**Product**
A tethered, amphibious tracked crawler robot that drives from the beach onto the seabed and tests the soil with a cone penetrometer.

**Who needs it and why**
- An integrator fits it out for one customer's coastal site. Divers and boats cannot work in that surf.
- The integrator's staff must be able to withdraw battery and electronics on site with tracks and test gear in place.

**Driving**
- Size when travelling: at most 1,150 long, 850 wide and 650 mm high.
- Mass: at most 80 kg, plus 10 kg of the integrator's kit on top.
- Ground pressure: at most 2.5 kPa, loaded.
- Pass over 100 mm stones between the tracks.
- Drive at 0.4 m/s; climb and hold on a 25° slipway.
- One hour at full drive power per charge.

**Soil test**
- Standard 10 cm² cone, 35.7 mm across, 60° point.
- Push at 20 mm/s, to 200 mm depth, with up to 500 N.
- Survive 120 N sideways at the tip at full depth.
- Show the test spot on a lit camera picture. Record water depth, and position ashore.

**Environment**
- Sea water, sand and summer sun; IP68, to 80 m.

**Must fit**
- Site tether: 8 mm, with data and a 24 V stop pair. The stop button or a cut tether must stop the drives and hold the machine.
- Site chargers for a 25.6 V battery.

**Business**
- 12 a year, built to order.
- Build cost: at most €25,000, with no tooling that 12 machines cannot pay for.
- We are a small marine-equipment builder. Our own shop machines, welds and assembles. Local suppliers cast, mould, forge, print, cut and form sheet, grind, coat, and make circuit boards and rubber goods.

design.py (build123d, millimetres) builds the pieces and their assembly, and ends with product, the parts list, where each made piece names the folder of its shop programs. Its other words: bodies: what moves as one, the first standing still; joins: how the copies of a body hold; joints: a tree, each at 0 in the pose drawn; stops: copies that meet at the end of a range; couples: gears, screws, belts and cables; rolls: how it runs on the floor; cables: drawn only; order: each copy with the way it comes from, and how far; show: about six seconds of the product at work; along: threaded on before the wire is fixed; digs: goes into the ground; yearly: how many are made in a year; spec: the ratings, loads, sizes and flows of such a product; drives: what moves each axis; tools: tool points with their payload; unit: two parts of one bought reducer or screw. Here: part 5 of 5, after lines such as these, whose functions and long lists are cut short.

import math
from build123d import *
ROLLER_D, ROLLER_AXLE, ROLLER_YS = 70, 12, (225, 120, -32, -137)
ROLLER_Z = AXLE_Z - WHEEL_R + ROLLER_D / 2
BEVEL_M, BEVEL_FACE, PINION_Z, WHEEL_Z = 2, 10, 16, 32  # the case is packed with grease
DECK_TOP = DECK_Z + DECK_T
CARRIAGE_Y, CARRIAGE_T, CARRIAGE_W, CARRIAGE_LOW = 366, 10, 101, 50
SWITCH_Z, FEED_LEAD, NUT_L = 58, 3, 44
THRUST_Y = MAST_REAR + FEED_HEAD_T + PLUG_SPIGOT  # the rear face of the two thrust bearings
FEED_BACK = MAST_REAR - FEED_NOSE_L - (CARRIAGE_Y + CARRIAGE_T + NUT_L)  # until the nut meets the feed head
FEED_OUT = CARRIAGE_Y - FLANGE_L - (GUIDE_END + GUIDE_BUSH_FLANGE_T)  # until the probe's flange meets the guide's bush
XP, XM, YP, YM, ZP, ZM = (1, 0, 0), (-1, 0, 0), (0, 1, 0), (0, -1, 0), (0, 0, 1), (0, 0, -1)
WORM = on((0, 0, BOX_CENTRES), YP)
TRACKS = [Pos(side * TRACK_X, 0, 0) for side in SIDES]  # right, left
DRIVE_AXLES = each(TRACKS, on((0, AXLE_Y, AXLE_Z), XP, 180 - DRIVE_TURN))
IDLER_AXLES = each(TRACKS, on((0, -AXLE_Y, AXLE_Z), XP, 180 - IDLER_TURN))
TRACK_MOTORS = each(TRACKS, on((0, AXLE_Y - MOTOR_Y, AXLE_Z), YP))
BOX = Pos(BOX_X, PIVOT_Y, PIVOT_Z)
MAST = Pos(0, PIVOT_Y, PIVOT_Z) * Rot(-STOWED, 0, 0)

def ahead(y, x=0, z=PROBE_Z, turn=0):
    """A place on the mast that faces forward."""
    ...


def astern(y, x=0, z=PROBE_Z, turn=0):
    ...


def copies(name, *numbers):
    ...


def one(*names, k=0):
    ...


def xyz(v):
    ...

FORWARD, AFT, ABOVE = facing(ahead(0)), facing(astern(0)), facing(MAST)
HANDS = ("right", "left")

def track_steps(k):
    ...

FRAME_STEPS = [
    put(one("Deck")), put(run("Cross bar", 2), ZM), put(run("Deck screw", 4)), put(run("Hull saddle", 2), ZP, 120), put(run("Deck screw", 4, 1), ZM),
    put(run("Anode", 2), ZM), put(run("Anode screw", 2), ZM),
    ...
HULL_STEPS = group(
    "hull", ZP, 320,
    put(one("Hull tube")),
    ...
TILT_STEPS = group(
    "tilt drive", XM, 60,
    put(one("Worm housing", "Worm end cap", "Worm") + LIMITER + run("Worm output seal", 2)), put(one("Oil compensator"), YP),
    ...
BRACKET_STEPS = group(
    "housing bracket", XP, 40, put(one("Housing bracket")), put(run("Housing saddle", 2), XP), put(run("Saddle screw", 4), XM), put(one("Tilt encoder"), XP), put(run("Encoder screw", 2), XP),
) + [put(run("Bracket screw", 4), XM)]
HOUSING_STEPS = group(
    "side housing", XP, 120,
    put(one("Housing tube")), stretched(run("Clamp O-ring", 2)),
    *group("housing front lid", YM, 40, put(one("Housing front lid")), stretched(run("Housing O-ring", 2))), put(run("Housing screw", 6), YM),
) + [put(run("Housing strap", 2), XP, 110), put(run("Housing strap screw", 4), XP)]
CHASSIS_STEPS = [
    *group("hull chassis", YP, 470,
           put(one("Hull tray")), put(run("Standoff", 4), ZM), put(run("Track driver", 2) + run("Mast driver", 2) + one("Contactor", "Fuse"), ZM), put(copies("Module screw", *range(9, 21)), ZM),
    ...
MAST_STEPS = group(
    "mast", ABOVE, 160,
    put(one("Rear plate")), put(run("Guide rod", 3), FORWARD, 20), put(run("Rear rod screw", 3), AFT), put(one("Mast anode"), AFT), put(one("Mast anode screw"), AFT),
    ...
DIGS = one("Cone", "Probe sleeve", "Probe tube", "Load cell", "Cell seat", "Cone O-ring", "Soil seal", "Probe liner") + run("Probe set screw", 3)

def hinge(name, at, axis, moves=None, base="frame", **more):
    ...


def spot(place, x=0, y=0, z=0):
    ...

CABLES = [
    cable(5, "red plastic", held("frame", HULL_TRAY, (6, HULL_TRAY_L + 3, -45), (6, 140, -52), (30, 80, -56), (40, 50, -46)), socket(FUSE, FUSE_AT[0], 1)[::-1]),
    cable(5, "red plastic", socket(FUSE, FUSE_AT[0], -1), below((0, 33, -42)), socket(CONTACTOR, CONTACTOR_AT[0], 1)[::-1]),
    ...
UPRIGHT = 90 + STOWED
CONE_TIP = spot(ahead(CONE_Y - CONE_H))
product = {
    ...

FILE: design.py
    "joints": [
        *[hinge(f"{hand} track", spot(DRIVE_AXLES[k]), XP, f"{hand} sprockets") for k, hand in enumerate(HANDS)],
        *[hinge(f"{hand} pinion", spot(TRACK_MOTORS[k]), YP) for k, hand in enumerate(HANDS)],
        *[hinge(f"{hand} idlers", spot(IDLER_AXLES[k]), XP) for k, hand in enumerate(HANDS)],
        *[hinge(f"roller {4 * k + n + 1}", spot(TRACKS[k], 0, y, ROLLER_Z), XP) for k in (0, 1) for n, y in enumerate(ROLLER_YS)],
        hinge("tilt", spot(MAST), XP, "mast", range=[0, UPRIGHT]),
        hinge("worm", spot(BOX * WORM), YP),
        {"name": "feed", "type": "slide", "on": "mast", "moves": "carriage", "at": xyz(spot(ahead(CARRIAGE_Y))), "axis": FORWARD, "range": [-FEED_BACK, FEED_OUT]},
        hinge("feed screw", spot(astern(THRUST_Y)), AFT, base="mast"),
    ],
    "stops": [
        {"joint": "feed", "at": -FEED_BACK, "between": one("Lead nut", "Feed head")},
        {"joint": "feed", "at": FEED_OUT, "between": one("Probe flange", "Guide bush")},
        {"joint": "tilt", "at": 0, "between": one("Mast rest", "Buffer")},
        {"joint": "tilt", "at": UPRIGHT, "between": one("Pivot collar", "Stop screw")},
    ],
    "couples": [
        *[{"follows": f"{hand} pinion", "drive": f"{hand} track", "ratio": WHEEL_Z / PINION_Z, "between": one("Bevel pinion", "Bevel wheel", k=k)} for k, hand in enumerate(HANDS)],
        *[{"follows": f"{hand} idlers", "drive": f"{hand} track", "between": copies("Sprocket", 5 + 2 * k, 1 + 2 * k), "belt": f"Belt-{k + 1}"} for k, hand in enumerate(HANDS)],
        *[{"follows": f"roller {4 * k + n + 1}", "drive": f"{hand} {('track', 'idlers')[n // 2]}", "between": [f"Road roller-{4 * k + n + 1}", f"Sprocket-{4 * (n // 2) + 2 * k + n % 2 + 1}"], "belt": f"Belt-{k + 1}"}
          for k, hand in enumerate(HANDS) for n in range(4)],
        {"follows": "worm", "drive": "tilt", "ratio": 60, "between": one("Worm", "Worm wheel"), "unit": True},
        {"follows": "feed screw", "drive": "feed", "ratio": 360 / FEED_LEAD, "between": one("Lead screw", "Lead nut"), "unit": True},
    ],
    "rolls": {"along": YM, "wheels": [[f"{hand} track", f"Sprocket-{2 * k + 1}"] for k, hand in enumerate(HANDS)]},
    "drives": [
        # Each peak is the current limit set in its driver. The controller neither drives nor tilts while the probe is out.
        *[{"joint": f"{hand} track", "by": one("Track motor", "Track motor shaft", k=k), "rated": 30, "peak": 50, "speed": 250, "brake": True} for k, hand in enumerate(HANDS)],
        # 36 N m an ampere through the worm at 50 %: limit 1.1 A, within the box's 40 N m when the mast is driven against its stop before a push.
        # From rest the worm passes only 30 %, so the limit is 2 A for the first half second of a move, which gives the same torque.
        # If the crawler is dragged with the cone in the ground, the limiter slips at 71 N and the mast swings free; the encoder reads the shaft, and keeps the angle.
        {"joint": "tilt", "by": one("Tilt motor", "Tilt motor shaft"), "rated": 39, "peak": 39, "speed": 10, "brake": True},
        # 1.2 N m on a lead of 3 at 30 %, 230 N an ampere: limit 4.4 A. The full force serves to draw the cone, with the mast on its stop.
        # Only the crawler's weight opposes a push: its nose lifts at 385 N on land, 440 N with ballast and 150 N under water. So the probe board ends a push,
        # and the log of depth, as soon as the inertial unit sees the nose rise by 0.5 deg or the load cell reads the survey's limit, 60 % of that force.
        # The worm then bears 25 N m at most. The probe is built for 500 N, where the load cell trips in any case.
        {"joint": "feed", "by": one("Feed motor", "Feed motor shaft"), "rated": 700, "peak": 1000, "speed": 20},
    ],
    "tools": [{"on": "Cone-1", "at": xyz(CONE_TIP), "payload_kg": 1}, {"on": "Deck-1", "at": [0, 0, DECK_TOP], "payload_kg": 10}],
    "cables": CABLES,
    "order": FRAME_STEPS + BRACKET_STEPS + TILT_STEPS + HULL_STEPS + track_steps(0) + track_steps(1) + MAST_STEPS + HOUSING_STEPS + CHASSIS_STEPS,
    "show": [
        {"move": {"tilt": UPRIGHT}, "seconds": 1.5},
        {"move": {"feed": FEED_OUT}, "seconds": 1.2},
        {"move": {"feed": 0}, "seconds": 0.9},
        {"move": {"tilt": 0}, "seconds": 1.2},
        {"move": {"roll": 360}, "seconds": 1.5},
    ],
    "digs": DIGS,
    "spec": {
        "size": [760, 1024, 582],
        "grams": 60000,
        "volts": 25.6,
        "ip": 68,
        "loads": [{"on": "Cone-1", "newtons": 500, "way": AFT, "at": xyz(CONE_TIP)}],
    },
}
